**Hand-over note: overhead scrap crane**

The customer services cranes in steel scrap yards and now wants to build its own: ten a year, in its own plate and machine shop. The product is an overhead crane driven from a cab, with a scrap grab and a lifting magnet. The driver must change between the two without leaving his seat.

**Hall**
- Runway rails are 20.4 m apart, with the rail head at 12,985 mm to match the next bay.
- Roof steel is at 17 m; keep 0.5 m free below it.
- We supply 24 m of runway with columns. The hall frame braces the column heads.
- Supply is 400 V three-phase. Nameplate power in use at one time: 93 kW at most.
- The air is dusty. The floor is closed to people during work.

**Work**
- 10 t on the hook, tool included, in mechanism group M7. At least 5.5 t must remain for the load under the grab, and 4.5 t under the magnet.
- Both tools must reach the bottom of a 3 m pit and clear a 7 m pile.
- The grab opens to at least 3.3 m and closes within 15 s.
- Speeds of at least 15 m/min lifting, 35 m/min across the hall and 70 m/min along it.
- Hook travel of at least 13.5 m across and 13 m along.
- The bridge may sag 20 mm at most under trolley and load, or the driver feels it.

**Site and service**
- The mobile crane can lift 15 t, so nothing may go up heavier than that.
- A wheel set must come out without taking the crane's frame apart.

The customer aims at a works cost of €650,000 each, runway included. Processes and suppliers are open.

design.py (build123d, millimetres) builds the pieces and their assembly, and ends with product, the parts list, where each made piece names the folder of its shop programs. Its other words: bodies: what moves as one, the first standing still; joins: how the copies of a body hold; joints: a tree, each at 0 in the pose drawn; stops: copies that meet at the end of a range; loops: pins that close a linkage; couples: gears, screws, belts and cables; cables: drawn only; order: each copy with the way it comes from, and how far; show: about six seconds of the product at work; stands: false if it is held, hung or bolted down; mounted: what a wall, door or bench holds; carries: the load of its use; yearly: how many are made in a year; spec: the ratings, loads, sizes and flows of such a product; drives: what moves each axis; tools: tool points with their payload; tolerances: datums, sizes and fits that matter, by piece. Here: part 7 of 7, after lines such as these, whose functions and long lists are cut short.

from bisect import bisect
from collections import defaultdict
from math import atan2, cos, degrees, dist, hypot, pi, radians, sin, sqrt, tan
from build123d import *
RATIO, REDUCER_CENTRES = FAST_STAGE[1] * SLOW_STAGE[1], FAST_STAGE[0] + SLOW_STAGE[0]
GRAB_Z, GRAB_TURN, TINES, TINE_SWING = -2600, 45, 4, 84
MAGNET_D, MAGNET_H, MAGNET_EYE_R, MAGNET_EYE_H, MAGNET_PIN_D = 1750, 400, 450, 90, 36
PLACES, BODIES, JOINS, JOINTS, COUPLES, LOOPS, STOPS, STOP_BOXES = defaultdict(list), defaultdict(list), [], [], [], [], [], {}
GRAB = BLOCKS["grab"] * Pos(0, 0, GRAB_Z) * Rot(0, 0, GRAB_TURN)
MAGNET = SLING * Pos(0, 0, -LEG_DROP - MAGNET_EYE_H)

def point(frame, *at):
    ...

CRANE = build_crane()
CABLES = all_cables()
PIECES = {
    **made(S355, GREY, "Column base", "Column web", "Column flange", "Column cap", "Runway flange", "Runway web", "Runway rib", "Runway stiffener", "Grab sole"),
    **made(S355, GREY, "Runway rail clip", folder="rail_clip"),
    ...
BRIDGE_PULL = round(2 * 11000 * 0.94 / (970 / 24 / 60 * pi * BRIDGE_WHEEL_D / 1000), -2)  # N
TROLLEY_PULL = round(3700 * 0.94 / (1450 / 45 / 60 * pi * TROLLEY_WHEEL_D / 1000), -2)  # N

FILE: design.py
DRUM_TORQUE = round(45000 * 0.94 / (970 / RATIO / 30 * pi), -2)  # N m
TINE_NAMES = [f"tine {i + 1}" for i in range(TINES)]

product = {
    "name": "Double-girder overhead crane with grab and lifting magnet",
    "yearly": 10,
    "pieces": PIECES,
    "bodies": dict(BODIES),
    "joins": JOINS,
    "joints": JOINTS,
    "loops": LOOPS,
    "couples": COUPLES,  # the rope turns the sheaves too, and the cables the tender's drums and the rollers that they lie on
    "stops": [
        *[{"joint": "bridge", "at": at, "between": list(meet)} for at, *meet in zip(CRANE.bridge_range, CRANE.carriages[1].buffers, CRANE.runways[1].stops)],
        *[{"joint": "trolley", "at": at, "between": list(meet)} for at, *meet in zip(CRANE.trolley_range, CRANE.trolley.buffers, CRANE.near.stops)],
        *STOPS,
    ],
    "drives": [
        {"joint": "bridge", "by": CRANE.carriages[1].drive, "rated": BRIDGE_PULL, "peak": 1.8 * BRIDGE_PULL, "speed": 1330, "brake": True},  # with its twin on the left carriage
        {"joint": "trolley", "by": CRANE.trolley.drive, "rated": TROLLEY_PULL, "peak": 1.8 * TROLLEY_PULL, "speed": 670, "brake": True},
        # The inverter holds the peak to the reducer's rating.
        *[{"joint": f"{load} drum", "by": motor, "rated": DRUM_TORQUE, "peak": 24000, "speed": 145, "brake": True} for load, motor in CRANE.trolley.motors.items()],
        *[{"joint": name, "by": [f"Cylinder barrel-{i}", f"Cylinder rod-{i}"], "rated": 26000, "peak": 40000, "speed": 6.5, "brake": True} for i, name in enumerate(TINE_NAMES, 1)],
    ],
    # 10 t on either hook, less the grab or the magnet
    "tools": [{"on": "Grab sole-1", "at": point(GRAB, 0, 0, -700), "payload_kg": 6500},
              {"on": "Lifting magnet-1", "at": point(MAGNET, 0, 0, -MAGNET_H), "payload_kg": 5200}],
    # Rails: 400 V three-phase, 250 A, from the conductor line by collector, isolator and main contactor; its fourth bar is the earth.
    #   200 V, 14 A for lamps, fans and air conditioner and 24 V, 10 A for the controls, both from the control supply; 220 V DC, 100 A from the magnet rectifier.
    # Hoist motors (85 A) and their brake thrusters: a drive breaker and a hoist inverter each, with its brake relay; 4 x 25 + 3 x 2.5 mm2 over the tender's left drum.
    # Trolley motor (8 A) and brake: trolley inverter, on the grab hoist's DC link (93 A of its 112 A); the third cable of the left drum.
    # Bridge motors (2 x 23 A) and brakes: bridge inverter; 4 x 6 + 2 x 1.5 mm2 under the walkway. It and the hoist inverters have a section of the braking resistor each.
    # Grab motor (35 A) and valve solenoids: grab starter. Magnet (86 A, 70 A from the mains): magnet rectifier. Each over the tender's right drum and its reel.
    # Bridge inverter, grab starter and magnet rectifier: each on 4 x 16 mm2 (80 A) from its own breaker in the supply cabinet.
    # Each fan, each far lamp, the air conditioner and, by the platform's box, the near lamps: a 200 V lead from the control supply.
    # Encoders, load pins, cam switches, final limits, the trolley's limit switches and its stop button: the screened third cable of the right drum, to the terminal strip.
    # From there twelve signals go over the signal board to the controller: slow and stop at both ends of both travels, top and bottom of both hoists.
    # Master controllers and pedal: the cab's control cable. The controller lets one hoist lift a load at a time, and the magnet pass the grab only while that is shut.
    # Warning horn: a two-core lead from an output of the controller, which sounds it on either console's button and before each travel.
    # The three stop buttons and the two final limits lie in series on the safety relay, which drops the main contactor. The magnet is fed ahead of that, and keeps its load.
    # The magnet has no battery: scrap falls from it in normal work, so the floor under it is closed to people.
    "cables": CABLES,
    "order": CRANE.steps,  # the sling comes with its links closed and goes on past the hook's latch; rubber plugs and grommets go in after painting
    "show": [
        {"move": {"grab drum": 2900}, "seconds": 1.5},
        {"move": dict.fromkeys(TINE_NAMES, TINE_SWING), "seconds": 1},
        {"move": {"grab drum": 200}, "seconds": 1.3},
        {"move": {"trolley": 6000, "bridge": 5000}, "seconds": 1.7},
        {"move": {"grab drum": 1400}, "seconds": 0.7},
        {"move": dict.fromkeys(TINE_NAMES, 0), "seconds": 0.8},
        {"move": {"magnet drum": 900, "trolley": 0, "bridge": 0}, "seconds": 1.3},
        {"move": {"magnet drum": 0, "grab drum": 0}, "seconds": 0.7},
    ],
    "carries": [{"on": [f"Tine shell-{i + 1}" for i in range(TINES)], "newtons": 64000}],
    "tolerances": {"together": [["Joint plate", "Girder end plate"]]},
    "stands": False,
    "mounted": [column.base for column in CRANE.columns],  # the hall's walls and roof also brace the columns' heads, and take the buffers' push
    "spec": {"grams": 71_000_000, "volts": 400, "watts": 93_000, "mechanism_group": "M7"},
}
